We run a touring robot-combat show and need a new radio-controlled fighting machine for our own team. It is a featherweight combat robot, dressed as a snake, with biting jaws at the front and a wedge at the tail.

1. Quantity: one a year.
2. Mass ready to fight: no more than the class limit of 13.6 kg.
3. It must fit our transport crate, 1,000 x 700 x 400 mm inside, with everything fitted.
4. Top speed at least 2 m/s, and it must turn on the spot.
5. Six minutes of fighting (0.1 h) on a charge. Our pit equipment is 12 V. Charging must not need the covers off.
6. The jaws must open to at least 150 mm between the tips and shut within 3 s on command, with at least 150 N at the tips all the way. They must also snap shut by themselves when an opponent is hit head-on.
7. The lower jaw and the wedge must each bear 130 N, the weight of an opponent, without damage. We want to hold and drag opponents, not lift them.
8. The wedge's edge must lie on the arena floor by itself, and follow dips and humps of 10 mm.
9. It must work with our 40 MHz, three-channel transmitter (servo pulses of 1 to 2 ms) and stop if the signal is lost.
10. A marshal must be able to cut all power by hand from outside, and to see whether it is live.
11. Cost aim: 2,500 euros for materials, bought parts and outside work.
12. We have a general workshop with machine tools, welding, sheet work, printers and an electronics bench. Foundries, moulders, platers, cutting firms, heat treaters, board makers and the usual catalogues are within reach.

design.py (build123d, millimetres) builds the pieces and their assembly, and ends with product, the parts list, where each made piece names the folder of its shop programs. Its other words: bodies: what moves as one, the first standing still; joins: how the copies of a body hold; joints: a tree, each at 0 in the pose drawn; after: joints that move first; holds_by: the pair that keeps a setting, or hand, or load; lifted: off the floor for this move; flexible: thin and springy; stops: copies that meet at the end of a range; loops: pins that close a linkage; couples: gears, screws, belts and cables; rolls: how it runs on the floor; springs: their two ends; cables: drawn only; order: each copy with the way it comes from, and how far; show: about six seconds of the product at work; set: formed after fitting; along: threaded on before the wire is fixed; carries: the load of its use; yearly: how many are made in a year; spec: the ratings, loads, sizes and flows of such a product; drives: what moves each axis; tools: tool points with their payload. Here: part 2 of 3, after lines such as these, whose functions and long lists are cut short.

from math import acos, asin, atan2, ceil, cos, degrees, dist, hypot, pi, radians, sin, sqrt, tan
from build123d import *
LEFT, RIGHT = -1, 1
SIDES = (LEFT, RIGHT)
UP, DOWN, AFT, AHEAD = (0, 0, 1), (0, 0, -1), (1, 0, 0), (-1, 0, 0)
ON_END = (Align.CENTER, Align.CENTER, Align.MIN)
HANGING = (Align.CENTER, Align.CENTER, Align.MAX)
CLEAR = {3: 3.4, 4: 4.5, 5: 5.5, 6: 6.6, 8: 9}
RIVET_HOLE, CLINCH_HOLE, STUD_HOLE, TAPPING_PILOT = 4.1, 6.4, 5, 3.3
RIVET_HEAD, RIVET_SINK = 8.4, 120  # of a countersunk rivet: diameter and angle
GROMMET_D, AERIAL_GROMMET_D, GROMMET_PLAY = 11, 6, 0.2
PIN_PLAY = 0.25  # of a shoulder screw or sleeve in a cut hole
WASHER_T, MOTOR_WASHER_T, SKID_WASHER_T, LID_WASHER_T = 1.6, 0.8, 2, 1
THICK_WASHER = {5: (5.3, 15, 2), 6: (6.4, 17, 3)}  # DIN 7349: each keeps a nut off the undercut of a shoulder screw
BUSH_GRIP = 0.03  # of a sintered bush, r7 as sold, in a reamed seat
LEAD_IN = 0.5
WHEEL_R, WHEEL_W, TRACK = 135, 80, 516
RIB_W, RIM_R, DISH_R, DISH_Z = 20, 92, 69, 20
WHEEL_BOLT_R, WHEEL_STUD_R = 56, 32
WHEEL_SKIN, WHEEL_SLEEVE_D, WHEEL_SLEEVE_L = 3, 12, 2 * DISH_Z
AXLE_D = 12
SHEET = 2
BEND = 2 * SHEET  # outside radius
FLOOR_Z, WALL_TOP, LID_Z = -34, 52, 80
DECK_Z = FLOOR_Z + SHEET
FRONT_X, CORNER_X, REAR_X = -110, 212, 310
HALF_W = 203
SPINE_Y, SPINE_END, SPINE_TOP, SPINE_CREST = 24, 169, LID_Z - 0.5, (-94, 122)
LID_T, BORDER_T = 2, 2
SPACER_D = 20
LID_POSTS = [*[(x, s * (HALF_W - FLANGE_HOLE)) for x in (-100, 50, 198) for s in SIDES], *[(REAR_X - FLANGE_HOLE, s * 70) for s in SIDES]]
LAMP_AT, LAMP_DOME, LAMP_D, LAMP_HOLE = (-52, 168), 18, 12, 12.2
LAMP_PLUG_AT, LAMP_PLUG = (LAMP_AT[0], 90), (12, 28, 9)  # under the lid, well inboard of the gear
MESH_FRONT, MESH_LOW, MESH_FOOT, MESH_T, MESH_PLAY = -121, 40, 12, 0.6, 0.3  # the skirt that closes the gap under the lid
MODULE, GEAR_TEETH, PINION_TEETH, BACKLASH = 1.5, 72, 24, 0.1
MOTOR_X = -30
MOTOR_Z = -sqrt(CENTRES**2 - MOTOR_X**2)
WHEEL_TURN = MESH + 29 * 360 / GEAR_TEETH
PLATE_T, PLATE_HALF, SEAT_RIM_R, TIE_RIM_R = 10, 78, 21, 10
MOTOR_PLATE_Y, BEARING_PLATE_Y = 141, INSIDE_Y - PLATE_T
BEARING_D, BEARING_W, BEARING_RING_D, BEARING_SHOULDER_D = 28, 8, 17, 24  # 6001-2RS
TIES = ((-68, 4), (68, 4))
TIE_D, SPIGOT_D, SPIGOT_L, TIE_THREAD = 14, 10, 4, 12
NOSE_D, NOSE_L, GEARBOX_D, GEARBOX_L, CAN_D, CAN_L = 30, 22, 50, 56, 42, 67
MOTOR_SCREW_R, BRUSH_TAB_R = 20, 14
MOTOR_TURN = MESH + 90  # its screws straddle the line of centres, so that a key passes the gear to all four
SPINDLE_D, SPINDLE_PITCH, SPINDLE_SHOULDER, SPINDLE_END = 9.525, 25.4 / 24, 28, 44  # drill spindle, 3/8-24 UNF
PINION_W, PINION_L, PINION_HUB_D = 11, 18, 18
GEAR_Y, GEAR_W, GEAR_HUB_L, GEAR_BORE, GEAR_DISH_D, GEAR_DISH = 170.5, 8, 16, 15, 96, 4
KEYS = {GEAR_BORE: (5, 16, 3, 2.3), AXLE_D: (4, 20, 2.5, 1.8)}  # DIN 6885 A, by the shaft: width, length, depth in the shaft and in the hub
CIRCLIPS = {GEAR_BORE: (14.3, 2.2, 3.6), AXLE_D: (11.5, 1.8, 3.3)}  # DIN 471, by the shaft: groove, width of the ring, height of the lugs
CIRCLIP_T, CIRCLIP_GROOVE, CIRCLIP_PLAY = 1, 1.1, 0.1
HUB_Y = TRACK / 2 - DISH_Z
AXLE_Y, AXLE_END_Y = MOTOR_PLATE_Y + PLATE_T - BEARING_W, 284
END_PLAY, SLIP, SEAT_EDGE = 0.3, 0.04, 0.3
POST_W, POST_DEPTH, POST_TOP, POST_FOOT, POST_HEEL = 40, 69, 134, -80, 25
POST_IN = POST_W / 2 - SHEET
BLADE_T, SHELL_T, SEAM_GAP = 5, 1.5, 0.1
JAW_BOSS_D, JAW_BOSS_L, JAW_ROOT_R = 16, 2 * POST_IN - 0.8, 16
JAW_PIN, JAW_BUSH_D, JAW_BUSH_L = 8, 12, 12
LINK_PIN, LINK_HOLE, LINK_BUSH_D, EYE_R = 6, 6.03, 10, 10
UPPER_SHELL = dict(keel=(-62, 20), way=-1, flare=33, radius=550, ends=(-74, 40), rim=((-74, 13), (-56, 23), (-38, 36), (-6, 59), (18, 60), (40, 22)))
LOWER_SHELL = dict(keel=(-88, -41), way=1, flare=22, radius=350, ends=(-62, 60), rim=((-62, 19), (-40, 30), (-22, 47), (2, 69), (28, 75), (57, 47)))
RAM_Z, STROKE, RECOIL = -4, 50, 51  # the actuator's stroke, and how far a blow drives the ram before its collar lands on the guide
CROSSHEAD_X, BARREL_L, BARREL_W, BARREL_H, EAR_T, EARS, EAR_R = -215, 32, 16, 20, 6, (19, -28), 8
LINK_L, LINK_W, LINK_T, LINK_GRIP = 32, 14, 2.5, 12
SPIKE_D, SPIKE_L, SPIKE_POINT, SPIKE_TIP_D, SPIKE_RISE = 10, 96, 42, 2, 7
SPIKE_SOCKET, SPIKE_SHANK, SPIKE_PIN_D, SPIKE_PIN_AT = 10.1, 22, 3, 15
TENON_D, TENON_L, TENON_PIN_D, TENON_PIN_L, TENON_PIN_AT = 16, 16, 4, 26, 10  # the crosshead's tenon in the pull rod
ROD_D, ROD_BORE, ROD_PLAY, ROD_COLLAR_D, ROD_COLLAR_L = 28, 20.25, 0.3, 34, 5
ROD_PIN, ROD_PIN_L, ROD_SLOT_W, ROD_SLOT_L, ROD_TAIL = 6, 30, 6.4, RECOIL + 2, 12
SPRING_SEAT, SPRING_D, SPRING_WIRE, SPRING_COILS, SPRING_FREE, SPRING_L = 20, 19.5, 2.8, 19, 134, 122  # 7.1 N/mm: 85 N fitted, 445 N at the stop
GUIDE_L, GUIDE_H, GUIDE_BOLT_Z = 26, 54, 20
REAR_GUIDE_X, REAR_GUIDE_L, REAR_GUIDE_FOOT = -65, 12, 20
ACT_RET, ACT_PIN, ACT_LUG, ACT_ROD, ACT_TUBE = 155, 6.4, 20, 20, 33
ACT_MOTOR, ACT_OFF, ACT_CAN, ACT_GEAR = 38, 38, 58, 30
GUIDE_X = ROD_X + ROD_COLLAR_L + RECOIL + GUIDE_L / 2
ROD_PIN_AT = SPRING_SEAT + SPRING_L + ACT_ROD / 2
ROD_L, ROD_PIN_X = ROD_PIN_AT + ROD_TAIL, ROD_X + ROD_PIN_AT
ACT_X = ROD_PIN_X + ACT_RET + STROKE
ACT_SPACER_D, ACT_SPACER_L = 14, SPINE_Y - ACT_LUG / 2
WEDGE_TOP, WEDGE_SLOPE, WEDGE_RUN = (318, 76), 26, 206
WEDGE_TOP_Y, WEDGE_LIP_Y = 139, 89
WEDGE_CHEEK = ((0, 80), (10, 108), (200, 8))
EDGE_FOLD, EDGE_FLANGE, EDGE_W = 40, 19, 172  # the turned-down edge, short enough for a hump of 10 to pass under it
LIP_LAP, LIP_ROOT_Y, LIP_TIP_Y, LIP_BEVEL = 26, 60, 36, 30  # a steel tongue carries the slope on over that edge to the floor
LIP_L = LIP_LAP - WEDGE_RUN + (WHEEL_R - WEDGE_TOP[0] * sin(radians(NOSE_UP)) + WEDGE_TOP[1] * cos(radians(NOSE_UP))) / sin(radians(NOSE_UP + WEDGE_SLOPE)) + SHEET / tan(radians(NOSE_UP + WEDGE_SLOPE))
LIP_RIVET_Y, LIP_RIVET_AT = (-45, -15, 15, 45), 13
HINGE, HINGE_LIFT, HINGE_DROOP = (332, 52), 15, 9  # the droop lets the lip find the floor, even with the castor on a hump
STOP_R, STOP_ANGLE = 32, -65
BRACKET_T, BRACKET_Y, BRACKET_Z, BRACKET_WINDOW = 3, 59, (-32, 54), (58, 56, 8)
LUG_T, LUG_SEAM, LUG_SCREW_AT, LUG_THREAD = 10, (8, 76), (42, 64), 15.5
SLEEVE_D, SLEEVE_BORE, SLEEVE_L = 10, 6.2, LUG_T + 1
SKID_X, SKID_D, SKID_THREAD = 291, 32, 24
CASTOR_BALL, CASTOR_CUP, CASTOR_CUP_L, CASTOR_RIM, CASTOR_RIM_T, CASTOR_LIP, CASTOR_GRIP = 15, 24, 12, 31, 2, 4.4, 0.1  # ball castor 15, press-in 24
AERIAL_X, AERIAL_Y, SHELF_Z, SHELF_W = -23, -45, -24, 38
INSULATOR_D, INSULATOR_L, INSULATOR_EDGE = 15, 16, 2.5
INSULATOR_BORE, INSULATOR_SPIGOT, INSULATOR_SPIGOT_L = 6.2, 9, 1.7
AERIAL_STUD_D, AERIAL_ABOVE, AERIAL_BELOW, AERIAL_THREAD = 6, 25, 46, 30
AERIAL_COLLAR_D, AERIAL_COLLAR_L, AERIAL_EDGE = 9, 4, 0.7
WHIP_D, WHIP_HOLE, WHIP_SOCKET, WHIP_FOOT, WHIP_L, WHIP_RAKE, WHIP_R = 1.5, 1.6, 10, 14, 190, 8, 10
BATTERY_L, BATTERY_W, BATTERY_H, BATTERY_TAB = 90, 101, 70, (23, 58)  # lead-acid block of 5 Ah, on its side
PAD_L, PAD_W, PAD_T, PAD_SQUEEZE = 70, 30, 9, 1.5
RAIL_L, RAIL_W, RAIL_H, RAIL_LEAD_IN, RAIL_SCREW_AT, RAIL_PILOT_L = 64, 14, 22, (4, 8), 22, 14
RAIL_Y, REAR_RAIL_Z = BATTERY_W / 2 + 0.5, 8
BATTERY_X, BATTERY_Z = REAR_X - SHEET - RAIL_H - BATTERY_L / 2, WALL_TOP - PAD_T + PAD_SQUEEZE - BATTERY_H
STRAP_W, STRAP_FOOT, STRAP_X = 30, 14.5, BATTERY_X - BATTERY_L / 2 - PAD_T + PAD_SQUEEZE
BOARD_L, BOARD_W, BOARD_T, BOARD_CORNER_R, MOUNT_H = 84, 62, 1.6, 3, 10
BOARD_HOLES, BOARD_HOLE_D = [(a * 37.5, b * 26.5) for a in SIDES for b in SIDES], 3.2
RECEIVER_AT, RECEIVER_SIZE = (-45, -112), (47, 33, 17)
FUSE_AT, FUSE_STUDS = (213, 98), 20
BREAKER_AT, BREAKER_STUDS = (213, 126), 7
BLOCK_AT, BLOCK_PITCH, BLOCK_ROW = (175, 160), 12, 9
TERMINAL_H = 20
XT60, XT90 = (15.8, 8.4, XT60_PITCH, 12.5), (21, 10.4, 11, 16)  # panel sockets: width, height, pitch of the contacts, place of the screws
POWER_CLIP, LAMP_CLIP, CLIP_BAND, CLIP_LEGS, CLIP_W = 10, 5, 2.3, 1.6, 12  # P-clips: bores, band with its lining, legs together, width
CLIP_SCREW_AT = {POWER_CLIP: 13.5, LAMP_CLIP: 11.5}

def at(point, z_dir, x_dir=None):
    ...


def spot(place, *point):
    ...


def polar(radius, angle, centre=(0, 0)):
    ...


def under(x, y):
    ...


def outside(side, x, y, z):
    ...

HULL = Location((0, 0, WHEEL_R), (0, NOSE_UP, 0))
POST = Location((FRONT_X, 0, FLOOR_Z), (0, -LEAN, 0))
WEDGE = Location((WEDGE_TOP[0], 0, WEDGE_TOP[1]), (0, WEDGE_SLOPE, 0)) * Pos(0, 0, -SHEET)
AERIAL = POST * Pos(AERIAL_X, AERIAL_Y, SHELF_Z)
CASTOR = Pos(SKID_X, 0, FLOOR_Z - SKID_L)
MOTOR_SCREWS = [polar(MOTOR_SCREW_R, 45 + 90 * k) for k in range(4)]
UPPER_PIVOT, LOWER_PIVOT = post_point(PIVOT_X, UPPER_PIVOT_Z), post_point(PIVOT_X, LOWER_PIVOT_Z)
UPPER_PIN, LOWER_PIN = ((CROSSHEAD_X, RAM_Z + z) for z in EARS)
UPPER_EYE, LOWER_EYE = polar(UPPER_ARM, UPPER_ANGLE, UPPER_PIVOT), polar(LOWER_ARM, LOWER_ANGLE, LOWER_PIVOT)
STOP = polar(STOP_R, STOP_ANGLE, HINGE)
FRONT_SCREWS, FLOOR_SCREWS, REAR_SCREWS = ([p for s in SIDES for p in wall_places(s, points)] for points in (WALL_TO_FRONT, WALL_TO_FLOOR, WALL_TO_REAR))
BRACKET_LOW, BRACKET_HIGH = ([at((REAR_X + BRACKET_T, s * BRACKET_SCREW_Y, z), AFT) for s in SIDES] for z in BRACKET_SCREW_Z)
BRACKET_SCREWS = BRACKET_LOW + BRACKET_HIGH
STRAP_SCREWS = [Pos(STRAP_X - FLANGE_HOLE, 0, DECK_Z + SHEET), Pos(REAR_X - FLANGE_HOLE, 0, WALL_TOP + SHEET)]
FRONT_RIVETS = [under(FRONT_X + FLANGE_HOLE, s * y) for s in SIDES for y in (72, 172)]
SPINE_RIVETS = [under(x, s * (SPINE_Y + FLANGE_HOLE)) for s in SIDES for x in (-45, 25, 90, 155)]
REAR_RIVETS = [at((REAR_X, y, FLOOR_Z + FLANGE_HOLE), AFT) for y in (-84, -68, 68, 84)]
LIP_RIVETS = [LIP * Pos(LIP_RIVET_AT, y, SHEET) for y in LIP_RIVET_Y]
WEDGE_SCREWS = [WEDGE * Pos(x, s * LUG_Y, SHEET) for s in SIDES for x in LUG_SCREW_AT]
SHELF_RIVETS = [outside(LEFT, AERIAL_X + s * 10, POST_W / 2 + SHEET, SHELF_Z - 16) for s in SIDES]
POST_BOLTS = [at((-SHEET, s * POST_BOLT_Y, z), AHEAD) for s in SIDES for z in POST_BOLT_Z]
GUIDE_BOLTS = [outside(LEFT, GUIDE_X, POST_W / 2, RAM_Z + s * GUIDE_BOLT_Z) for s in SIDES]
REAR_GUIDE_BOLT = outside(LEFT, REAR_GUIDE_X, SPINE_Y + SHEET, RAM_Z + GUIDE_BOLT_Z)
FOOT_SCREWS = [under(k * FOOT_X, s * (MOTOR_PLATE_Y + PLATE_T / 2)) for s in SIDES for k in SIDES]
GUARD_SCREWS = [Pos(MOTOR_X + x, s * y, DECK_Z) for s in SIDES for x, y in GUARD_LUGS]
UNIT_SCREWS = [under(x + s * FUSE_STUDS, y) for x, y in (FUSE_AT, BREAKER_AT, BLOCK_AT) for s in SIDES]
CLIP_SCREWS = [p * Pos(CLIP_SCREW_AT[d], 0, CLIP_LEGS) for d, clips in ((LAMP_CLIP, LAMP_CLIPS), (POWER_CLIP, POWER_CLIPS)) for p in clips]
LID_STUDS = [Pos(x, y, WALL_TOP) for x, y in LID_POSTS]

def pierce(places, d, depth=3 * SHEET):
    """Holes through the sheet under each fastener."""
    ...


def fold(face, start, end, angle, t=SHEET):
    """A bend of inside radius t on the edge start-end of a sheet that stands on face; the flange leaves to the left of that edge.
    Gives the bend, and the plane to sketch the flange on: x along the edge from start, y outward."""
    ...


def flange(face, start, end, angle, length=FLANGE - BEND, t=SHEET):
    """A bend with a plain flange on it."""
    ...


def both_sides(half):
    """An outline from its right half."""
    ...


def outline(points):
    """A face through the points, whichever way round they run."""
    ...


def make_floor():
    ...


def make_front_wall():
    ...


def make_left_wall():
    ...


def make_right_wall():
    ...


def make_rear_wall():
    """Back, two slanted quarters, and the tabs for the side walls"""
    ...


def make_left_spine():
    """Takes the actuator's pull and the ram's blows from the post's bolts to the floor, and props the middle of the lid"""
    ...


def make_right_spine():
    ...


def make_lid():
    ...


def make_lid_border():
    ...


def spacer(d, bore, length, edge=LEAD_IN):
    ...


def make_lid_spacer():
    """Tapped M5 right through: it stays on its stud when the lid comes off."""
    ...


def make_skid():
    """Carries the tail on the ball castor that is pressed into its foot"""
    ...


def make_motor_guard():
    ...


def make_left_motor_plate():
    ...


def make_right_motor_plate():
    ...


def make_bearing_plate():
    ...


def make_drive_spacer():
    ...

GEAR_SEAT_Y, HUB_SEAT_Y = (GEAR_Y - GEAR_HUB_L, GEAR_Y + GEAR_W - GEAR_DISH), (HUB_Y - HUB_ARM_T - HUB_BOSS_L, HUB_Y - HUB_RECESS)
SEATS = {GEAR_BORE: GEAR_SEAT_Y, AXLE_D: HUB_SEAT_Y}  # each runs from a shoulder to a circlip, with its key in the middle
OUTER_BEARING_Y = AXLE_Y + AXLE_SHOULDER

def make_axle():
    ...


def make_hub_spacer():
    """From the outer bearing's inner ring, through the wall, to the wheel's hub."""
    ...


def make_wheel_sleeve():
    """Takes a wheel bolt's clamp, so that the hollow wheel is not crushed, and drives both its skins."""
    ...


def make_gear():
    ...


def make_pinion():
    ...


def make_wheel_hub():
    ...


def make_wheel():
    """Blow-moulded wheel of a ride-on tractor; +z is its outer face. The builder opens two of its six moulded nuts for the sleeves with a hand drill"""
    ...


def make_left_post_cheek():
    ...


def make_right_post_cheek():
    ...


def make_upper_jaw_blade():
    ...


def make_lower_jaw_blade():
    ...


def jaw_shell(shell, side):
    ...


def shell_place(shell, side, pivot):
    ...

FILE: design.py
def make_upper_left_shell():
    return jaw_shell(UPPER_SHELL, LEFT)


def make_upper_right_shell():
    return jaw_shell(UPPER_SHELL, RIGHT)


def make_lower_left_shell():
    return jaw_shell(LOWER_SHELL, LEFT)


def make_lower_right_shell():
    return jaw_shell(LOWER_SHELL, RIGHT)


def make_jaw_boss():
    """Seats two bushes 8 x 12 x 12"""
    with BuildPart() as boss:
        Cylinder(JAW_BOSS_D / 2, JAW_BOSS_L, align=ON_END)
        Hole(JAW_BUSH_D / 2)
        chamfer(boss.edges().filter_by(GeomType.CIRCLE), LEAD_IN)
    return boss.part


def make_link():
    with BuildPart() as link:
        with BuildSketch():
            with Locations((LINK_L / 2, 0)):
                SlotCenterToCenter(LINK_L, LINK_W)
            with Locations((0, 0), (LINK_L, 0)):
                Circle(LINK_HOLE / 2, mode=Mode.SUBTRACT)
        extrude(amount=LINK_T)
    return link.part


def crosshead_plan(ears):
    """Side view of the crosshead, without its tenon; its nose is square to the spike."""
    half, rise = BARREL_H / 2, radians(SPIKE_RISE)
    nose = [(-BARREL_L / 2 / cos(rise) + y * tan(rise), y) for y in (half, -half)]
    with BuildSketch() as plan:
        add(outline([*nose, (BARREL_L / 2, -half), (BARREL_L / 2, half)]))
        if ears:
            with Locations((0, sum(EARS) / 2)):
                SlotCenterToCenter(EARS[0] - EARS[1], 2 * EAR_R, rotation=90)
            fillet(plan.vertices().filter_by_position(Axis.X, -EAR_R - 1, EAR_R + 1).filter_by_position(Axis.Y, -half - 1, half + 1), 3.5)
    return plan.sketch


def make_crosshead():
    """Holds the spike by its full shank, and plugs the pull rod."""
    with BuildPart() as head:
        extrude(crosshead_plan(False), amount=BARREL_W / 2, both=True)
        extrude(crosshead_plan(True), amount=EAR_T / 2, both=True)
        with Locations(at((BARREL_L / 2, 0, 0), AFT)):
            Cylinder((TENON_D - SLIP) / 2, TENON_L, align=ON_END)
        chamfer(head.edges().group_by(Axis.X)[-1], LEAD_IN)
        with Locations(*[(0, z) for z in EARS]):
            Hole(LINK_HOLE / 2)
        with Locations(at((*polar(BARREL_L / 2, 180 - SPIKE_RISE), 0), (*polar(1, 180 - SPIKE_RISE), 0))):
            Hole(SPIKE_SOCKET / 2, SPIKE_SHANK - LEAD_IN / 2)
            with Locations((0, 0, LEAD_IN / 2 - SPIKE_SHANK)):
                Cone(0, SPIKE_SOCKET / 2, 0.3 * SPIKE_SOCKET, align=HANGING, mode=Mode.SUBTRACT)  # the drill's point, on which the spike's end seats
        with Locations(polar(BARREL_L / 2 - SPIKE_PIN_AT, 180 - SPIKE_RISE)):
            Hole(SPIKE_PIN_D / 2)
        with Locations((BARREL_L / 2 + TENON_PIN_AT, 0)):
            Hole(TENON_PIN_D / 2)
    return head.part


def make_spike():
    """From the crosshead's nose; the pin that keeps it is deep in the socket, where it hardly bends."""
    with BuildPart() as spike:
        with Locations((0, 0, -SPIKE_SHANK)):
            Cylinder(SPIKE_D / 2, SPIKE_SHANK + SPIKE_L - SPIKE_POINT, align=ON_END)
        chamfer(spike.edges().group_by(Axis.Z)[0], LEAD_IN)
        with Locations((0, 0, SPIKE_L - SPIKE_POINT)):
            Cone(SPIKE_D / 2, SPIKE_TIP_D / 2, SPIKE_POINT, align=ON_END)
        with Locations(at((0, 0, -SPIKE_PIN_AT), (0, 1, 0))):
            Hole(SPIKE_PIN_D / 2)
    return spike.part


def make_pull_rod():
    """A sleeve over the actuator's rod, with the recoil spring inside. The rod pin pulls it by the end of its slots;
    a blow drives it back over the rod until its collar lands on the guide"""
    with BuildPart() as rod:
        Cylinder(ROD_D / 2, ROD_L, align=ON_END)
        Cylinder(ROD_COLLAR_D / 2, ROD_COLLAR_L, align=ON_END)
        Cylinder(TENON_D / 2, TENON_L + 1, align=ON_END, mode=Mode.SUBTRACT)
        with Locations((0, 0, ROD_L)):
            Hole(ROD_BORE / 2, ROD_L - SPRING_SEAT)
        chamfer(rod.edges().group_by(Axis.Z)[0] + rod.edges().group_by(Axis.Z)[-1], LEAD_IN)
        with Locations(at((0, 0, TENON_PIN_AT), (0, 1, 0))):
            Hole(TENON_PIN_D / 2)
        with BuildSketch(Plane.XZ):
            with Locations((0, ROD_PIN_AT + ROD_PIN / 2 - (ROD_SLOT_L + ROD_SLOT_W) / 2)):
                SlotCenterToCenter(ROD_SLOT_L, ROD_SLOT_W, rotation=90)
        extrude(amount=ROD_D, both=True, mode=Mode.SUBTRACT)
    return rod.part


def make_recoil_spring():
    """Holds the spike out and the mouth open"""
    return make_ring(SPRING_D - 2 * SPRING_WIRE, SPRING_D, SPRING_L)


def guide_block(below, width, length, bolts):
    """A plain bearing for the pull rod, which comes in from +z; x is up."""
    with BuildPart() as guide:
        with Locations((-below, 0, 0)):
            Box(below + GUIDE_H / 2, width, length, align=(Align.MIN, Align.CENTER, Align.CENTER))
        Hole((ROD_D + ROD_PLAY) / 2)
        chamfer(guide.edges().filter_by(GeomType.CIRCLE).group_by(Axis.Z)[-1], LEAD_IN)
        with Locations(*[at((x, 0, 0), (0, 1, 0)) for x in bolts]):
            Hole(CLEAR[5] / 2)
    return guide.part


GUIDE = (GUIDE_H / 2, 2 * POST_IN, GUIDE_L, (-GUIDE_BOLT_Z, GUIDE_BOLT_Z))
REAR_GUIDE = (REAR_GUIDE_FOOT, 2 * SPINE_Y, REAR_GUIDE_L, (GUIDE_BOLT_Z,))


def make_rod_guide():
    """Slides the pull rod, stops it, and holds the post's cheeks apart"""
    return guide_block(*GUIDE)


def make_rear_guide():
    """Between the spines: with the front guide it keeps side blows off the actuator"""
    return guide_block(*REAR_GUIDE)


def make_actuator_spacer():
    return spacer(ACT_SPACER_D, CLEAR[6], ACT_SPACER_L)


# ---------------------------------------------------------------- wedge

def make_wedge():
    taper = atan2(WEDGE_TOP_Y - WEDGE_LIP_Y, WEDGE_RUN)
    upright = degrees(acos(sin(radians(WEDGE_SLOPE)) * sin(taper) / hypot(sin(taper), cos(taper) * cos(radians(WEDGE_SLOPE)))))
    seam = hypot(WEDGE_RUN, WEDGE_TOP_Y - WEDGE_LIP_Y) - 4
    with BuildPart() as wedge:
        with BuildSketch():
            add(outline(both_sides([(0, WEDGE_TOP_Y), (WEDGE_RUN, WEDGE_LIP_Y)])))
        extrude(amount=SHEET)
        add(flange(Plane.XY, (WEDGE_RUN, EDGE_W / 2), (WEDGE_RUN, -EDGE_W / 2), -EDGE_FOLD, EDGE_FLANGE))
        for s in SIDES:
            top, low = (0, s * WEDGE_TOP_Y), (seam * cos(taper), s * (WEDGE_TOP_Y - seam * sin(taper)))
            bend, plane = fold(Plane.XY, *(top, low)[::s], -upright)
            add(bend)
            with BuildSketch(plane):
                add(outline([(x if s == RIGHT else seam - x, y) for x, y in ((0, 0), *WEDGE_CHEEK, (seam, WEDGE_CHEEK[-1][1]), (seam, 0))]))
            extrude(amount=SHEET)
        add(pierce([WEDGE.inverse() * p for p in LIP_RIVETS], RIVET_HOLE) + pierce([WEDGE.inverse() * p for p in WEDGE_SCREWS], CLEAR[5]), mode=Mode.SUBTRACT)
    return wedge.part


def lip_plan():
    with BuildSketch() as plan:
        add(outline(both_sides([(0, LIP_ROOT_Y), (LIP_L, LIP_TIP_Y)])))
        fillet(plan.vertices().group_by(Axis.X)[0], 3)
        with Locations(*[(LIP_RIVET_AT, y) for y in LIP_RIVET_Y]):
            Circle(RIVET_HOLE / 2, mode=Mode.SUBTRACT)
    return plan.sketch


def make_wedge_lip():
    """Ground on its underside, so that its top face runs out on the floor"""
    with BuildPart() as lip:
        extrude(lip_plan(), amount=SHEET)
        with BuildSketch(Plane.XZ):
            add(outline([(LIP_L, SHEET), (LIP_L - SHEET / tan(radians(LIP_BEVEL)), 0), (LIP_L, 0)]))
        extrude(amount=LIP_ROOT_Y, both=True, mode=Mode.SUBTRACT)
        with Locations(*[(LIP_RIVET_AT, y, SHEET) for y in LIP_RIVET_Y]):
            CounterSinkHole(RIVET_HOLE / 2, RIVET_HEAD / 2, counter_sink_angle=RIVET_SINK)
    return lip.part


def on_lug(x):
    """The point of the lug's edge under the wedge's sheet, so far down the slope."""
    point = spot(WEDGE, x, 0, 0)
    return point.X - HINGE[0], point.Z - HINGE[1]


def lug_plan():
    rim_r, swing = STOP_R + 13, HINGE_LIFT + HINGE_DROOP
    with BuildSketch() as plan:
        add(outline([*map(on_lug, LUG_SEAM), polar(rim_r + 10, STOP_ANGLE + 22), polar(rim_r + 3, STOP_ANGLE - HINGE_LIFT - 18), (-13, 0)]))
        fillet(plan.vertices().sort_by(Axis.Y)[:2], 8)
        Circle((SLEEVE_D + PIN_PLAY) / 2, mode=Mode.SUBTRACT)
        SlotArc(Edge.make_three_point_arc(*[polar(STOP_R, STOP_ANGLE + HINGE_DROOP - k * swing / 2) for k in range(3)]), SLEEVE_D + PIN_PLAY, mode=Mode.SUBTRACT)
    return plan.sketch


LUG_HOLES = [at((*on_lug(x), LUG_T / 2), (*polar(1, -90 - WEDGE_SLOPE), 0)) for x in LUG_SCREW_AT]


def make_wedge_lug():
    """Turns on one sleeve; its slot round the other ends the swing both ways. The wedge is screwed onto its edge"""
    with BuildPart() as lug:
        extrude(lug_plan(), amount=LUG_T)
        with Locations(*LUG_HOLES):
            Cylinder(2.5, LUG_THREAD, align=ON_END, mode=Mode.SUBTRACT)
            Cylinder(2.1, LUG_THREAD + 2, align=ON_END, mode=Mode.SUBTRACT)
    return lug.part


def make_hinge_sleeve():
    """Bolted tight to the bracket, so that the lug turns on steel and not on a thread"""
    return spacer(SLEEVE_D, SLEEVE_BORE, SLEEVE_L, SEAT_EDGE)


def make_wedge_bracket():
    """Holds the wedge's hinge and stop sleeves"""
    face, (low, high) = Plane.YZ.offset(REAR_X), BRACKET_Z
    half, root_x = BRACKET_Y - 2 * BRACKET_T, REAR_X + 2 * BRACKET_T
    leg = [(root_x, low), (root_x + 14, low), (STOP[0] + 14, STOP[1] - 8), (HINGE[0] + 10, HINGE[1] + 10), (HINGE[0] - 8, HINGE[1] + 10), (root_x, high)]
    with BuildPart() as bracket:
        with BuildSketch(face):
            add(outline([(-half, low), (half, low), (half, high), (-half, high)]))
            with Locations((0, REAR_RAIL_Z)):
                RectangleRounded(*BRACKET_WINDOW, mode=Mode.SUBTRACT)
        extrude(amount=BRACKET_T)
        add(fold(face, (half, high), (half, low), 90, BRACKET_T)[0])
        add(fold(face, (-half, low), (-half, high), 90, BRACKET_T)[0])
        with BuildSketch(Plane.XZ.offset(BRACKET_Y - BRACKET_T), Plane.XZ.offset(-BRACKET_Y)) as legs:
            add(outline(leg))
            fillet(legs.vertices().sort_by(Axis.X)[-2:], 6)
            with Locations(HINGE, STOP):
                Circle(CLEAR[6] / 2, mode=Mode.SUBTRACT)
        extrude(amount=BRACKET_T)
        add(pierce(BRACKET_SCREWS, CLEAR[5]), mode=Mode.SUBTRACT)
    return bracket.part


# ---------------------------------------------------------------- aerial

def make_aerial_bracket():
    face, top = Plane.XZ.offset(POST_W / 2), SHELF_Z - BEND
    front, back = AERIAL_X - SHELF_W / 2, AERIAL_X + SHELF_W / 2
    with BuildPart() as bracket:
        with BuildSketch(face):
            add(outline([(front, top), (back, top), (back, top - 22), (front, top - 22)]))
        extrude(amount=SHEET)
        add(flange(face, (front, top), (back, top), 90, -AERIAL_Y - POST_W / 2 - BEND + 12))
        add(pierce(SHELF_RIVETS, RIVET_HOLE) + pierce([Pos(AERIAL_X, AERIAL_Y, SHELF_Z)], INSULATOR_SPIGOT + 0.3), mode=Mode.SUBTRACT)
    return bracket.part


def make_aerial_insulator():
    with BuildPart() as insulator:
        Cylinder(INSULATOR_D / 2, INSULATOR_L, align=ON_END)
        chamfer(insulator.edges().group_by(Axis.Z)[-1], INSULATOR_EDGE)
        Cylinder(INSULATOR_SPIGOT / 2, INSULATOR_SPIGOT_L, align=HANGING)
        Hole(INSULATOR_BORE / 2)
    return insulator.part


def make_aerial_stud():
    with BuildPart() as piece:
        with Locations((0, 0, -AERIAL_BELOW)):
            Cylinder(AERIAL_STUD_D / 2, AERIAL_BELOW + AERIAL_ABOVE, align=ON_END)
        chamfer(piece.edges().filter_by(GeomType.CIRCLE), AERIAL_EDGE)
        Cylinder(AERIAL_COLLAR_D / 2, AERIAL_COLLAR_L, align=ON_END)
        with Locations((0, 0, AERIAL_ABOVE)):
            Hole(WHIP_HOLE / 2, WHIP_SOCKET)
    return piece.part


def make_aerial_whip():
    with BuildPart() as whip:
        with BuildLine(Plane.XZ) as path:
            Line((0, 0), (0, WHIP_FOOT))
            JernArc((0, WHIP_FOOT), (0, 1), WHIP_R, WHIP_RAKE)
            PolarLine(polar(WHIP_R, WHIP_RAKE, (-WHIP_R, WHIP_FOOT)), WHIP_L, 90 + WHIP_RAKE)
        with BuildSketch():
            Circle(WHIP_D / 2)
        sweep(path=path.line)
    return whip.part


# ---------------------------------------------------------------- battery seat and board

RAIL_SECTION = ((0, 0), (RAIL_W, 0), (RAIL_W, RAIL_H), (RAIL_LEAD_IN[0], RAIL_H), (0, RAIL_H - RAIL_LEAD_IN[1]))


def make_battery_rail():
    """Of plastic, so that no tab can short on it whichever way up the battery is laid; its bevel leads the battery in."""
    with BuildPart() as rail:
        with BuildSketch(Plane.YZ):
            add(outline(RAIL_SECTION))
        extrude(amount=RAIL_L / 2, both=True)
        with Locations(*[(s * RAIL_SCREW_AT, RAIL_W / 2) for s in SIDES]):
            Cylinder(TAPPING_PILOT / 2, RAIL_PILOT_L, align=ON_END, mode=Mode.SUBTRACT)
    return rail.part


def make_battery_strap():
    """From the floor ahead of the battery, over it, to the rear wall's flange."""
    face, front, leg = Plane.XY.offset(WALL_TOP), STRAP_X + SHEET, WALL_TOP - DECK_Z - SHEET - BEND
    with BuildPart() as strap:
        with BuildSketch(face):
            add(outline(both_sides([(front, STRAP_W / 2), (REAR_X - BEND, STRAP_W / 2)])))
        extrude(amount=SHEET)
        bend, plane = fold(face, (front, -STRAP_W / 2), (front, STRAP_W / 2), -90)
        add(bend)
        with BuildSketch(plane):
            Rectangle(STRAP_W, leg, align=Align.MIN)
        extrude(amount=SHEET)
        add(flange(plane, (0, leg), (STRAP_W, leg), 90, STRAP_FOOT))
        add(pierce(STRAP_SCREWS, CLEAR[5]), mode=Mode.SUBTRACT)
    return strap.part


def make_foam_pad():
    with BuildPart() as pad:
        with BuildSketch():
            RectangleRounded(PAD_L, PAD_W, 3)
        extrude(amount=PAD_T)
    return pad.part


def make_controller_board():
    with BuildPart() as board:
        with BuildSketch():
            RectangleRounded(BOARD_L, BOARD_W, BOARD_CORNER_R)
            with Locations(*BOARD_HOLES):
                Circle(BOARD_HOLE_D / 2, mode=Mode.SUBTRACT)
        extrude(amount=BOARD_T)
    return board.part


# ---------------------------------------------------------------- bought units

def make_gearmotor():
    """A gearmotor of the drill pattern as sold for robots, with no clutch and four tapped holes; from the gearbox's shoulder"""
    rear = -GEARBOX_L - CAN_L
    with BuildPart() as unit:
        Cylinder(NOSE_D / 2 - 0.03, NOSE_L, align=ON_END)
        chamfer(unit.edges().group_by(Axis.Z)[-1], 1)
        Cylinder(GEARBOX_D / 2, GEARBOX_L - 22, align=HANGING)
        Cylinder(GEARBOX_D / 2 - 2, GEARBOX_L, align=HANGING)
        Cylinder(CAN_D / 2, -rear, align=HANGING)
        with Locations((0, 0, -GEARBOX_L - 4)):
            Cylinder(CAN_D / 2 + 1.5, 42, align=HANGING)  # flux ring
        with Locations((0, 0, rear)):
            Cylinder(8, 4, align=HANGING)
            with GridLocations(0, 2 * BRUSH_TAB_R, 1, 2):
                Box(6.3, 0.8, 7, align=HANGING)  # brush tabs
        with Locations((0, 0, NOSE_L)):
            Hole(6.05, NOSE_L + 4)
        with Locations(*MOTOR_SCREWS):
            Cylinder(2, 10, align=HANGING, mode=Mode.SUBTRACT)
    return unit.part


def make_gearmotor_spindle():
    with BuildPart() as spindle:
        Cylinder(SPINDLE_D / 2, SPINDLE_END, align=ON_END)
        chamfer(spindle.edges().group_by(Axis.Z)[-1], 0.7)
        Cylinder(6, SPINDLE_SHOULDER, align=ON_END)
        with Locations((0, 0, SPINDLE_END)):
            Hole(2.5, 18)
    return spindle.part


def make_actuator_housing():
    low, top = ACT_LUG / 2 + 4, ACT_RET - ACT_ROD / 2 - ACT_PIN / 2 - 4
    with BuildPart() as housing:
        with BuildSketch(Plane.XY.offset(low)):
            with Locations((-ACT_OFF / 2, 0)):
                SlotCenterToCenter(ACT_OFF, ACT_MOTOR + 6)
        extrude(amount=ACT_GEAR)
        fillet(housing.edges().group_by(Axis.Z)[0] + housing.edges().group_by(Axis.Z)[-1], 2.5)
        Box(ACT_LUG, ACT_LUG, low + 2, align=ON_END)
        with Locations(Rot(90, 0, 0)):
            Cylinder(ACT_LUG / 2, ACT_LUG)
            Hole(ACT_PIN / 2)
        with Locations((-ACT_OFF, 0, low)):
            Cylinder(5, 10, align=HANGING)  # cable gland
        with Locations((0, 0, low + ACT_GEAR)):
            Cylinder(ACT_TUBE / 2, top - low - ACT_GEAR, align=ON_END)
        with Locations((0, 0, top)):
            Cylinder(ACT_TUBE / 2 + 1.5, 14, align=HANGING)  # end cap with the wiper
        with Locations((0, 0, low + ACT_GEAR - 2)):
            Cylinder(ACT_ROD / 2 + 0.15, ACT_RET, align=ON_END, mode=Mode.SUBTRACT)
    return housing.part


def make_actuator_motor():
    with BuildPart() as motor:
        with Locations((-ACT_OFF, 0, ACT_LUG / 2 + 4 + ACT_GEAR)):
            Cylinder(ACT_MOTOR / 2 - 2, ACT_CAN, align=ON_END)
        fillet(motor.edges().group_by(Axis.Z)[-1], 3)
    return motor.part


def make_actuator_rod():
    with BuildPart() as rod:
        with Locations((0, 0, ACT_RET + ACT_ROD / 2)):
            Cylinder(ACT_ROD / 2, ACT_RET + ACT_ROD / 2 - ACT_LUG / 2 - 4 - ACT_GEAR, align=HANGING)
        chamfer(rod.edges().group_by(Axis.Z)[-1], LEAD_IN)
        with Locations(Location((0, 0, ACT_RET), (90, 0, 0))):
            Hole(ACT_PIN / 2)
    return rod.part


def make_battery():
    with BuildPart() as battery:
        Box(BATTERY_L, BATTERY_W, BATTERY_H, align=ON_END)
        fillet(battery.edges().filter_by(Axis.Y), 3)
        with Locations(*[(s * BATTERY_TAB[0], BATTERY_W / 2 + 2.5, BATTERY_TAB[1]) for s in SIDES]):
            Box(6.3, 5, 0.8)
    return battery.part


def terminal_unit(length, width, terminals):
    with BuildPart() as unit:
        Box(length, width, TERMINAL_H - 5, align=ON_END)
        fillet(unit.edges().filter_by(Axis.Z), 3)
        with Locations(*terminals):
            Cylinder(4, TERMINAL_H, align=ON_END)
        with GridLocations(2 * FUSE_STUDS, 0, 2, 1):
            Cylinder(2.5, 10, align=ON_END, mode=Mode.SUBTRACT)
    return unit.part


def make_fuse_holder():
    return terminal_unit(58, 22, [(s * FUSE_STUDS, 0) for s in SIDES])


def make_breaker():
    return terminal_unit(52, 20, [(s * BREAKER_STUDS, 0) for s in SIDES])


def make_junction_block():
    return terminal_unit(66, 34, [(k * BLOCK_PITCH, s * BLOCK_ROW) for k in range(-2, 3) for s in SIDES])


def make_receiver():
    with BuildPart() as receiver:
        Box(*RECEIVER_SIZE, align=ON_END)
        fillet(receiver.edges().filter_by(Axis.Z), 2)
        with Locations(*[(RECEIVER_SIZE[0] / 2, 9 * k, 10) for k in (-1, 0, 1)]):
            Box(8, 7.6, 2.6)  # servo sockets
    return receiver.part


def panel_socket(width, height, pitch, screw_at):
    """From the wall's inner face."""
    with BuildPart() as socket:
        Box(2 * screw_at + 9, 16, 4, align=HANGING)
        fillet(socket.edges().filter_by(Axis.Z), 3)
        with BuildSketch():
            RectangleRounded(width, height, 1)
        extrude(amount=9)
        with Locations((0, 0, 9)):
            Box(width - 2.2, height - 2, 8, align=HANGING, mode=Mode.SUBTRACT)
        with GridLocations(pitch, 0, 2, 1):
            Cylinder(2.2, 9, align=HANGING)  # solder cups
        with GridLocations(2 * screw_at, 0, 2, 1):
            Hole(1.5)
    return socket.part


def make_power_socket():
    return panel_socket(*XT60)


def make_charge_socket():
    """Of another size than the link, which would short it."""
    return panel_socket(*XT90)


def hull_plan(out):
    """The walls' outline, moved outward; a smaller one reaches further ahead, so that cutting it from a larger leaves the front open."""
    turn = out * tan(pi / 8)
    return outline(both_sides([(MESH_FRONT + out, HALF_W + out), (CORNER_X + turn, HALF_W + out), (REAR_X + out, HALF_W - REAR_X + CORNER_X + turn)]))


def make_lid_mesh():
    """Drawn without its openings. It hangs from the lid, outside the walls, and leaves room for the wedge's bracket"""
    with BuildPart() as mesh:
        with BuildSketch(Plane.XY.offset(MESH_LOW)):
            add(hull_plan(MESH_PLAY + MESH_T))
            add(hull_plan(MESH_PLAY), mode=Mode.SUBTRACT)
        extrude(amount=LID_Z - MESH_LOW)
        with BuildSketch(Plane.XY.offset(LID_Z - MESH_T)):  # the foot that is glued to the lid
            add(hull_plan(MESH_PLAY + MESH_T))
            add(hull_plan(-MESH_FOOT), mode=Mode.SUBTRACT)
            with Locations(*LID_POSTS):
                Circle(SPACER_D / 2 + 1, mode=Mode.SUBTRACT)
        extrude(amount=MESH_T)
        with Locations((REAR_X, 0, MESH_LOW)):
            Box(10, 2 * BRACKET_Y + 4, 2 * (BRACKET_Z[1] + 1 - MESH_LOW), mode=Mode.SUBTRACT)
    return mesh.part


def make_lamp_plug():
    """Both halves, joined; from the lid's underside"""
    with BuildPart() as plug:
        Box(*LAMP_PLUG, align=HANGING)
        fillet(plug.edges().filter_by(Axis.Z), 1.5)
    return plug.part


def make_castor_cup():
    """From the skid's foot."""
    mouth = sqrt(CASTOR_BALL**2 / 4 - (CASTOR_LIP - CASTOR_RIM_T)**2)
    with BuildPart() as cup:
        Cylinder(CASTOR_CUP / 2, CASTOR_CUP_L, align=ON_END)
        fillet(cup.edges().group_by(Axis.Z)[-1], 0.12 * CASTOR_CUP)
        Cylinder(CASTOR_RIM / 2, CASTOR_RIM_T, align=HANGING)
        Cone(mouth + 0.9, CASTOR_CUP / 2 + 0.5, CASTOR_LIP, align=HANGING)  # the cover that keeps the ball in
        with Locations((0, 0, -CASTOR_RIM_T)):
            Sphere(CASTOR_BALL / 2 + 0.1, mode=Mode.SUBTRACT)
    return cup.part


def make_castor_ball():
    with BuildPart() as ball:
        with Locations((0, 0, -CASTOR_RIM_T)):
            Sphere(CASTOR_BALL / 2)
    return ball.part


def make_power_link():
    """A plug whose two contacts a wire loop joins; from the socket's mouth."""
    with BuildPart() as plug:
        Box(13.68, 6.48, 8, align=HANGING)  # tight in the socket
        Box(15.8, 8.4, 8, align=ON_END)
        with Locations(Location((0, 0, 15), (90, 0, 0))):
            Torus(8, 2)
    return plug.part


def make_power_lamp():
    with BuildPart() as lamp:
        Cylinder(LAMP_DOME / 2, LAMP_DOME / 2, align=ON_END)
        with Locations((0, 0, LAMP_DOME / 2)):
            Sphere(LAMP_DOME / 2, arc_size1=0, align=ON_END)
        Cylinder(LAMP_D / 2, 14, align=HANGING)
        with GridLocations(6, 0, 2, 1):
            Box(0.6, 2.8, 19, align=HANGING)
    return lamp.part


def make_axle_cap():
    with BuildPart() as cap:
        Cylinder(8, 9, align=ON_END)
        fillet(cap.edges().group_by(Axis.Z)[-1], 2.5)
        Cylinder((AXLE_D - SLIP - 0.09) / 2, 6.5, align=ON_END, mode=Mode.SUBTRACT)  # its teeth grip the axle
    return cap.part


def make_board_mount():
    with BuildPart() as mount:
        Cylinder(4, MOUNT_H, align=ON_END)
        with Locations((0, 0, 0), (0, 0, MOUNT_H)):
            Hole(1.5, 4.2)
    return mount.part


def make_cable_clip(d):
    """The leads run along y; steel band and rubber lining as one piece"""
    with BuildPart() as clip:
        with BuildSketch(Plane.XZ):
            with Locations((0, d / 2 + CLIP_BAND)):
                Circle(d / 2 + CLIP_BAND)
                Circle(d / 2, mode=Mode.SUBTRACT)
            Rectangle(CLIP_SCREW_AT[d], CLIP_LEGS, align=Align.MIN)
        extrude(amount=CLIP_W / 2, both=True)
        with Locations((CLIP_SCREW_AT[d], 0)):
            Cylinder(CLIP_W / 2, CLIP_LEGS, align=ON_END)
            Hole(2.65)
    return clip.part


def make_solder_tag():
    with BuildPart() as tag:
        with BuildSketch():
            Circle(5.5)
            Rectangle(16, 4, align=(Align.MIN, Align.CENTER))
            Circle(3.2, mode=Mode.SUBTRACT)
        extrude(amount=0.5)
    return tag.part


# ---------------------------------------------------------------- standard parts

BUTTON = {3: (5.7, 1.65, 2), 5: (9.5, 2.75, 3), 6: (10.5, 3.3, 4), 8: (14, 4.4, 5)}  # ISO 7380: head, height, key
SHOULDER = {6: (5, 9.5, 3.86, 2.4, 10, 4.5, 3), 8: (6, 11, 4.58, 2.6, 13, 5.5, 4)}  # ISO 7379: thread, its length, neck, its length, head, height, key
LOCK_NUT = {5: (8, 4.7, 6.2), 6: (10, 5.2, 7)}  # ISO 7040: flats, height of the hexagon, height in all


def make_button_screw(d, length, head=None):
    head_d, height, key = head or BUTTON[d]
    with BuildPart() as screw:
        with BuildSketch(Plane.XZ):
            with BuildLine():
                Polyline((0.2 * head_d, height), (0, height), (0, -length), (0.4 * d, -length), (d / 2, 0.1 * d - length), (d / 2, 0), (head_d / 2, 0), (head_d / 2, 0.15 * height))
                ThreePointArc((head_d / 2, 0.15 * height), (0.38 * head_d, 0.68 * height), (0.2 * head_d, height))
            make_face()
        revolve(axis=Axis.Z)
        with BuildSketch(Plane.XY.offset(height)):
            RegularPolygon(key / 2, 6, major_radius=False)
        extrude(amount=-0.6 * height, mode=Mode.SUBTRACT)
    return screw.part


def make_cap_screw(d, length, head_d, key):
    with BuildPart() as screw:
        Cylinder(head_d / 2, d, align=ON_END)
        Cylinder(d / 2, length, align=HANGING)
        chamfer(screw.edges().group_by(Axis.Z)[0] + screw.edges().group_by(Axis.Z)[-1], 0.1 * d)
        with BuildSketch(Plane.XY.offset(d)):
            RegularPolygon(key / 2, 6, major_radius=False)
        extrude(amount=-0.55 * d, mode=Mode.SUBTRACT)
    return screw.part


def make_wheel_bolt():
    with BuildPart() as bolt:
        with BuildSketch():
            RegularPolygon(5, 6, major_radius=False)
        extrude(amount=4)
        Cylinder(3, 50, align=HANGING)
        chamfer(bolt.edges().group_by(Axis.Z)[0], 0.6)
    return bolt.part


def make_tapping_screw():
    with BuildPart() as screw:
        Cylinder(4, 3.4, align=ON_END)
        fillet(screw.edges().group_by(Axis.Z)[-1], 1.4)
        Cylinder(2.1, 9.6, align=HANGING)
        with Locations((0, 0, -9.6)):
            Cone(0.4, 2.1, 3.4, align=HANGING)
        with Locations((0, 0, 3.4), Location((0, 0, 3.4), (0, 0, 90))):
            Box(4.2, 0.9, 1.8, align=HANGING, mode=Mode.SUBTRACT)
    return screw.part


def make_shoulder_screw(d, length):
    """From the shoulder's end: the thread points down."""
    thread, thread_l, neck, neck_l, head, height, key = SHOULDER[d]
    with BuildPart() as screw:
        with Locations((0, 0, length)):
            Cylinder(head / 2, height, align=ON_END)
        Cylinder(d / 2, length, align=ON_END)
        Cylinder(neck / 2, neck_l, align=HANGING)
        with Locations((0, 0, -neck_l)):
            Cylinder(thread / 2, thread_l - neck_l, align=HANGING)
        chamfer(screw.edges().group_by(Axis.Z)[0] + screw.edges().group_by(Axis.Z)[-1], 0.45)
        with BuildSketch(Plane.XY.offset(length + height)):
            RegularPolygon(key / 2, 6, major_radius=False)
        extrude(amount=-0.55 * height, mode=Mode.SUBTRACT)
    return screw.part


def make_nut(d, flats, hex_h, height):
    with BuildPart() as nut:
        with BuildSketch():
            RegularPolygon(flats / 2, 6, major_radius=False)
        extrude(amount=hex_h)
        Cylinder(0.47 * flats, height, align=ON_END)
        Hole(d / 2)
    return nut.part


def make_ring(bore, outer, height):
    with BuildPart() as ring:
        Cylinder(outer / 2, height, align=ON_END)
        Hole(bore / 2)
    return ring.part


def make_bush(bore, outer, height):
    with BuildPart() as bush:
        add(make_ring(bore, outer, height))
        chamfer(bush.edges().filter_by(GeomType.CIRCLE), 0.3)
    return bush.part


def make_clinch_nut():
    with BuildPart() as nut:
        Cylinder(4.35, 2, align=ON_END)
        Cylinder(CLINCH_HOLE / 2, 0.9, align=HANGING)
        Hole(2.5)
    return nut.part


def make_blind_rivet():
    grip = 2 * SHEET
    with BuildPart() as rivet:
        with BuildSketch(Plane.XZ):
            with BuildLine():
                Polyline((1.2, 1.7), (1.2, 0.5), (0, 0.5), (0, -grip - 5), (1.8, -grip - 5), (2.9, -grip - 1.6), (2.6, -grip), (2, -grip), (2, 0), (4.2, 0), (4.2, 0.6))
                ThreePointArc((4.2, 0.6), (2.7, 1.4), (1.2, 1.7))
            make_face()
        revolve(axis=Axis.Z)
    return rivet.part


def make_lip_rivet():
    grip, sink = 2 * SHEET, (RIVET_HEAD - RIVET_HOLE) / 2 / tan(radians(RIVET_SINK / 2))
    with BuildPart() as rivet:
        with BuildSketch(Plane.XZ):
            add(outline([(1.2, 0), (1.2, -1), (0, -1), (0, -grip - 4), (1.8, -grip - 4), (2.9, -grip - 1.6), (2.6, -grip), (2, -grip), (2, -sink), (RIVET_HOLE / 2, -sink), (RIVET_HEAD / 2, 0)]))
        revolve(axis=Axis.Z)
    return rivet.part


def make_lid_stud():
    with BuildPart() as stud:
        Cylinder(STUD_HOLE / 2, 16, align=ON_END)
        chamfer(stud.edges().group_by(Axis.Z)[-1], 0.6)
    return stud.part


def make_key(d):
    width, length, *_ = KEYS[d]
    with BuildPart() as key:
        with BuildSketch():
            SlotOverall(length, width)
        extrude(amount=width)
        chamfer(key.edges().group_by(Axis.Z)[0] + key.edges().group_by(Axis.Z)[-1], 0.06 * width)
    return key.part

def make_circlip(d):
    """As it sits in its groove, its gap toward +x."""
    groove, width, lug = CIRCLIPS[d]
    with BuildPart() as clip:
        with BuildSketch():
            Circle(groove / 2 + width)
            with Locations((groove / 2, 0)):
                RectangleRounded(2 * lug - 0.6, 10, 1.5)
            with Locations(*[(groove / 2 + 0.35 * lug, s * 3.3) for s in SIDES]):
                Circle(0.85, mode=Mode.SUBTRACT)
            Circle(groove / 2, mode=Mode.SUBTRACT)
            Rectangle(d, 3.3, align=(Align.MIN, Align.CENTER), mode=Mode.SUBTRACT)
        extrude(amount=CIRCLIP_T)
    return clip.part


def make_spring_pin(d, length):
    with BuildPart() as pin:
        Cylinder(d / 2, length, align=HANGING)
        chamfer(pin.edges().filter_by(GeomType.CIRCLE), 0.75, 0.1 * d)
        Hole(0.3 * d)
        with Locations((0, -d / 2, 0)):
            Box(0.12 * d, d, length, align=HANGING, mode=Mode.SUBTRACT)
    return pin.part


def make_grommet(d, lip):
    with BuildPart() as grommet:
        with Locations((0, 0, lip / 2), (0, 0, -SHEET - lip / 2)):
            Cylinder(d / 2 + lip, lip)
        fillet(grommet.edges().filter_by(GeomType.CIRCLE), 0.4 * lip)
        Cylinder(d / 2, SHEET, align=HANGING)
        Hole(d / 2 - lip)
    return grommet.part


# ---------------------------------------------------------------- places

def on_axle(side, y):
    """On a wheel's axis, turned with the wheel."""
    return HULL * outside(side, 0, y, 0) * Rot(0, 0, -side * WHEEL_TURN)


def in_keyway(side, d):
    return on_axle(side, sum(SEATS[d]) / 2) * at((d / 2 - KEYS[d][2], 0, 0), (1, 0, 0), UP)


def on_motor(side, z):
    return HULL * outside(side, MOTOR_X, MOTOR_PLATE_Y + z, MOTOR_Z) * Rot(0, 0, -side * MOTOR_TURN)


def across(point, y):
    """On a pin that lies across the robot, z to the left."""
    return HULL * at((point[0], y, point[1]), (0, -1, 0), AFT)


def link_place(pin, eye, y):
    return across(pin, y) * Rot(0, 0, degrees(atan2(eye[1] - pin[1], eye[0] - pin[0])))


def behind(place, grip):
    """The nut's seat for a screw through that grip."""
    return place * Pos(0, 0, -grip) * Rot(180, 0, 0)


AERIAL_TAG = AERIAL * Pos(0, 0, -SHEET - WASHER_T - 0.5) * Rot(0, 0, -45)
ACTUATOR = HULL * at((ACT_X, 0, RAM_Z), AHEAD, DOWN)
JAW_PIVOTS, JAW_EYES = (UPPER_PIVOT, LOWER_PIVOT), (UPPER_EYE, LOWER_EYE)
LINK_PINS = (UPPER_PIN, UPPER_EYE, LOWER_PIN, LOWER_EYE)
HINGE_PINS = [outside(s, x, BRACKET_Y, z) for s in SIDES for x, z in (HINGE, STOP)]
ACTUATOR_BOLT = outside(LEFT, ACT_X, SPINE_Y + SHEET, RAM_Z)
BEARINGS = [on_axle(s, y) for s in SIDES for y in (AXLE_Y, OUTER_BEARING_Y)]
WHEEL_BOLTS = [on_axle(s, TRACK / 2 + DISH_Z) * Pos(k * WHEEL_BOLT_R, 0, 0) for s in SIDES for k in SIDES]
HINGE_WASHERS = [HULL * p * Pos(0, 0, SLEEVE_L) for p in HINGE_PINS]
ROD_PIN_PLACE = across((ROD_PIN_X, RAM_Z), (ROD_PIN_L - WASHER_T) / 2)
# The ends of the shoulder screws' shoulders, z along the thread
PIVOT_ENDS = [behind(across(p, POST_W / 2), 0) for p in JAW_PIVOTS]
PIN_ENDS = [*[behind(across(p, LINK_GRIP / 2), 0) for p in LINK_PINS], behind(ROD_PIN_PLACE, 0)]
M6_NUTS = [*[HULL * behind(POST * p, 3 * SHEET) for p in POST_BOLTS], *[p * Pos(0, 0, THICK_WASHER[6][2]) for p in PIVOT_ENDS],
           HULL * behind(ACTUATOR_BOLT, 2 * (SPINE_Y + SHEET)), HULL * behind(AERIAL_TAG, 0), *[HULL * behind(p, BRACKET_T) for p in HINGE_PINS]]
M5_NUTS = [*[HULL * behind(p, POST_W) for p in GUIDE_BOLTS], *[p * Pos(0, 0, THICK_WASHER[5][2]) for p in PIN_ENDS], HULL * behind(REAR_GUIDE_BOLT, 2 * (SPINE_Y + SHEET))]
WALL_SCREWS = FRONT_SCREWS + FLOOR_SCREWS + REAR_SCREWS
CLINCH_NUTS = [*[behind(p, 2 * SHEET) for p in WALL_SCREWS + STRAP_SCREWS], *[behind(p, BRACKET_T + 2 * SHEET) for p in BRACKET_LOW],
               *[behind(p, BRACKET_T + SHEET) for p in BRACKET_HIGH], *[behind(p, CLIP_LEGS + SHEET) for p in CLIP_SCREWS]]
RIVETS = [*FRONT_RIVETS, *SPINE_RIVETS, *REAR_RIVETS, *[POST * p for p in SHELF_RIVETS]]
PADS = [Pos(BATTERY_X, -25, DECK_Z), Pos(BATTERY_X, 25, DECK_Z), Pos(*RECEIVER_AT, DECK_Z),
        Pos(BATTERY_X, 0, WALL_TOP - PAD_T), at((STRAP_X, 0, WALL_TOP - PAD_T - PAD_L / 2), AFT, UP)]

if __name__ == "__main__":
    wheel, axle, gear, pinion, hub, cap = make_wheel(), make_axle(), make_gear(), make_pinion(), make_wheel_hub(), make_axle_cap()
    gearmotor, spindle, bearing_plate, tie, guard = make_gearmotor(), make_gearmotor_spindle(), make_bearing_plate(), make_drive_spacer(), make_motor_guard()
    inner_ring, outer_ring = make_ring(AXLE_D, BEARING_RING_D, BEARING_W), make_ring(BEARING_RING_D + 0.2, BEARING_D, BEARING_W)
    boss, link, lug, lid_spacer, actuator_spacer = make_jaw_boss(), make_link(), make_wedge_lug(), make_lid_spacer(), make_actuator_spacer()
    jaw_bush, link_bush = make_bush(JAW_PIN + SLIP, JAW_BUSH_D + BUSH_GRIP, JAW_BUSH_L), make_bush(LINK_PIN + SLIP, LINK_BUSH_D + BUSH_GRIP, EAR_T)
    rail, pad, board, mount, grommet = make_battery_rail(), make_foam_pad(), make_controller_board(), make_board_mount(), make_grommet(GROMMET_D, 1.5)
    m3x5, m5x10, m5x16, m5x50, m6x16, m6x25 = (make_button_screw(*size) for size in ((3, 5), (5, 10), (5, 16), (5, 50), (6, 16), (6, 25)))
    m4x20, chuck_screw, wheel_bolt, tapping_screw = make_cap_screw(4, 20, 7, 3), make_button_screw(5, 16, (13, 3, 3)), make_wheel_bolt(), make_tapping_screw()
    jaw_screw, link_screw, sleeve = make_shoulder_screw(JAW_PIN, POST_W), make_shoulder_screw(LINK_PIN, LINK_GRIP), make_hinge_sleeve()
    m5_nut, m6_nut, m5_thick, m6_thick = make_nut(5, *LOCK_NUT[5]), make_nut(6, *LOCK_NUT[6]), make_ring(*THICK_WASHER[5]), make_ring(*THICK_WASHER[6])
    washer, lid_washer, motor_washer = make_ring(6.4, 18, WASHER_T), make_ring(5.3, 15, LID_WASHER_T), make_ring(4.3, 9, MOTOR_WASHER_T)
    clinch_nut, lid_stud, rivet, lip_rivet = make_clinch_nut(), make_lid_stud(), make_blind_rivet(), make_lip_rivet()
    gear_key, hub_key, gear_circlip, hub_circlip = make_key(GEAR_BORE), make_key(AXLE_D), make_circlip(GEAR_BORE), make_circlip(AXLE_D)
    hub_spacer, wheel_sleeve, power_clip, lamp_clip = make_hub_spacer(), make_wheel_sleeve(), make_cable_clip(POWER_CLIP), make_cable_clip(LAMP_CLIP)
    assembly = Compound(children=[
        HULL * make_floor(),  # Floor-1
        HULL * make_front_wall(),  # Front wall-1
        HULL * make_left_wall(),  # Left wall-1
        HULL * make_right_wall(),  # Right wall-1
        HULL * make_rear_wall(),  # Rear wall-1
        HULL * make_left_spine(),  # Left spine-1
        HULL * make_right_spine(),  # Right spine-1
        HULL * Pos(0, 0, LID_Z) * make_lid(),  # Lid-1
        HULL * Pos(0, 0, LID_Z + LID_T) * make_lid_border(),  # Lid border-1
        HULL * make_lid_mesh(),  # Lid mesh-1
        *[HULL * p * Pos(0, 0, -SHEET) * lid_stud for p in LID_STUDS],  # Lid stud
        *[HULL * p * lid_spacer for p in LID_STUDS],  # Lid spacer
        *[HULL * Pos(x, y, LID_Z + LID_T) * lid_washer for x, y in LID_POSTS],  # Lid washer
        *[HULL * Pos(x, y, LID_Z + LID_T + LID_WASHER_T) * m5x16 for x, y in LID_POSTS],  # Lid screw
        HULL * under(SKID_X, 0) * make_skid(),  # Skid-1
        HULL * Pos(SKID_X, 0, DECK_Z) * make_ring(8.4, 24, SKID_WASHER_T),  # Skid washer-1
        HULL * Pos(SKID_X, 0, DECK_Z + SKID_WASHER_T) * make_button_screw(8, 25),  # Skid screw-1
        HULL * CASTOR * make_castor_cup(),  # Castor cup-1
        HULL * CASTOR * make_castor_ball(),  # Castor ball-1
        *[HULL * Location((MOTOR_X, 0, FLOOR_Z), (0, 0, turn)) * guard for turn in (180, 0)],  # Motor guard
        *[HULL * p * tapping_screw for p in GUARD_SCREWS],  # Guard screw
        *[HULL * p * m5x10 for p in WALL_SCREWS + STRAP_SCREWS + BRACKET_SCREWS + FOOT_SCREWS + UNIT_SCREWS + CLIP_SCREWS],  # Hull screw with thread lock
        *[HULL * p * clinch_nut for p in CLINCH_NUTS],  # Clinch nut
        *[HULL * p * rivet for p in RIVETS],  # Blind rivet

        *[on_axle(s, TRACK / 2) * wheel for s in SIDES],  # Wheel
        *[on_axle(s, TRACK / 2 + DISH_Z) * cap for s in SIDES],  # Axle cap
        *[p * Pos(0, 0, -WHEEL_SLEEVE_L) * wheel_sleeve for p in WHEEL_BOLTS],  # Wheel sleeve
        *[p * washer for p in WHEEL_BOLTS + HINGE_WASHERS],  # Washer
        *[p * Pos(0, 0, WASHER_T) * wheel_bolt for p in WHEEL_BOLTS],  # Wheel bolt
        *[on_axle(s, HUB_Y) * hub for s in SIDES],  # Wheel hub
        *[on_axle(s, AXLE_Y) * axle for s in SIDES],  # Axle
        *[on_axle(s, GEAR_Y) * gear for s in SIDES],  # Gear
        *[in_keyway(s, GEAR_BORE) * gear_key for s in SIDES],  # Gear key
        *[on_axle(s, GEAR_SEAT_Y[1] + CIRCLIP_PLAY) * gear_circlip for s in SIDES],  # Gear circlip
        *[on_axle(s, OUTER_BEARING_Y + BEARING_W) * hub_spacer for s in SIDES],  # Hub spacer
        *[in_keyway(s, AXLE_D) * hub_key for s in SIDES],  # Hub key
        *[on_axle(s, HUB_SEAT_Y[1] + CIRCLIP_PLAY) * hub_circlip for s in SIDES],  # Hub circlip
        *[p * inner_ring for p in BEARINGS],  # Bearing inner ring
        *[p * outer_ring for p in BEARINGS],  # Bearing outer ring
        HULL * outside(LEFT, 0, MOTOR_PLATE_Y, 0) * make_left_motor_plate(),  # Left motor plate-1
        HULL * outside(RIGHT, 0, MOTOR_PLATE_Y, 0) * make_right_motor_plate(),  # Right motor plate-1
        *[HULL * outside(s, 0, BEARING_PLATE_Y, 0) * Rot(0, 0, 90 + 90 * s) * bearing_plate for s in SIDES],  # Bearing plate
        *[HULL * outside(s, x, MOTOR_PLATE_Y + PLATE_T - SPIGOT_L, z) * tie for s in SIDES for x, z in TIES],  # Drive spacer
        *[HULL * p * m5x16 for s in SIDES for x, z in TIES for p in (behind(outside(s, x, MOTOR_PLATE_Y, z), 0), outside(s, x, HALF_W, z))],  # Spacer screw
        *[on_motor(s, 0) * gearmotor for s in SIDES],  # Gearmotor
        *[on_motor(s, 0) * spindle for s in SIDES],  # Gearmotor spindle
        *[on_motor(s, PLATE_T) * Pos(*p) * motor_washer for s in SIDES for p in MOTOR_SCREWS],  # Motor washer
        *[on_motor(s, PLATE_T + MOTOR_WASHER_T) * Pos(*p) * m4x20 for s in SIDES for p in MOTOR_SCREWS],  # Motor screw
        *[on_motor(s, SPINDLE_SHOULDER) * Rot(0, 0, 180 / PINION_TEETH) * pinion for s in SIDES],  # Pinion
        *[on_motor(s, SPINDLE_SHOULDER + PINION_L) * chuck_screw for s in SIDES],  # Pinion screw

        HULL * POST * make_left_post_cheek(),  # Left post cheek-1
        HULL * POST * make_right_post_cheek(),  # Right post cheek-1
        *[HULL * POST * p * m6x16 for p in POST_BOLTS],  # Post bolt
        HULL * at((GUIDE_X, 0, RAM_Z), AHEAD, UP) * make_rod_guide(),  # Rod guide-1
        *[HULL * p * m5x50 for p in GUIDE_BOLTS],  # Guide bolt
        HULL * at((REAR_GUIDE_X, 0, RAM_Z), AHEAD, UP) * make_rear_guide(),  # Rear guide-1
        HULL * REAR_GUIDE_BOLT * make_button_screw(5, 60),  # Rear guide bolt-1
        across(UPPER_PIVOT, BLADE_T / 2) * make_upper_jaw_blade(),  # Upper jaw blade-1
        HULL * shell_place(UPPER_SHELL, LEFT, UPPER_PIVOT) * make_upper_left_shell(),  # Upper left shell-1
        HULL * shell_place(UPPER_SHELL, RIGHT, UPPER_PIVOT) * make_upper_right_shell(),  # Upper right shell-1
        across(LOWER_PIVOT, BLADE_T / 2) * make_lower_jaw_blade(),  # Lower jaw blade-1
        HULL * shell_place(LOWER_SHELL, LEFT, LOWER_PIVOT) * make_lower_left_shell(),  # Lower left shell-1
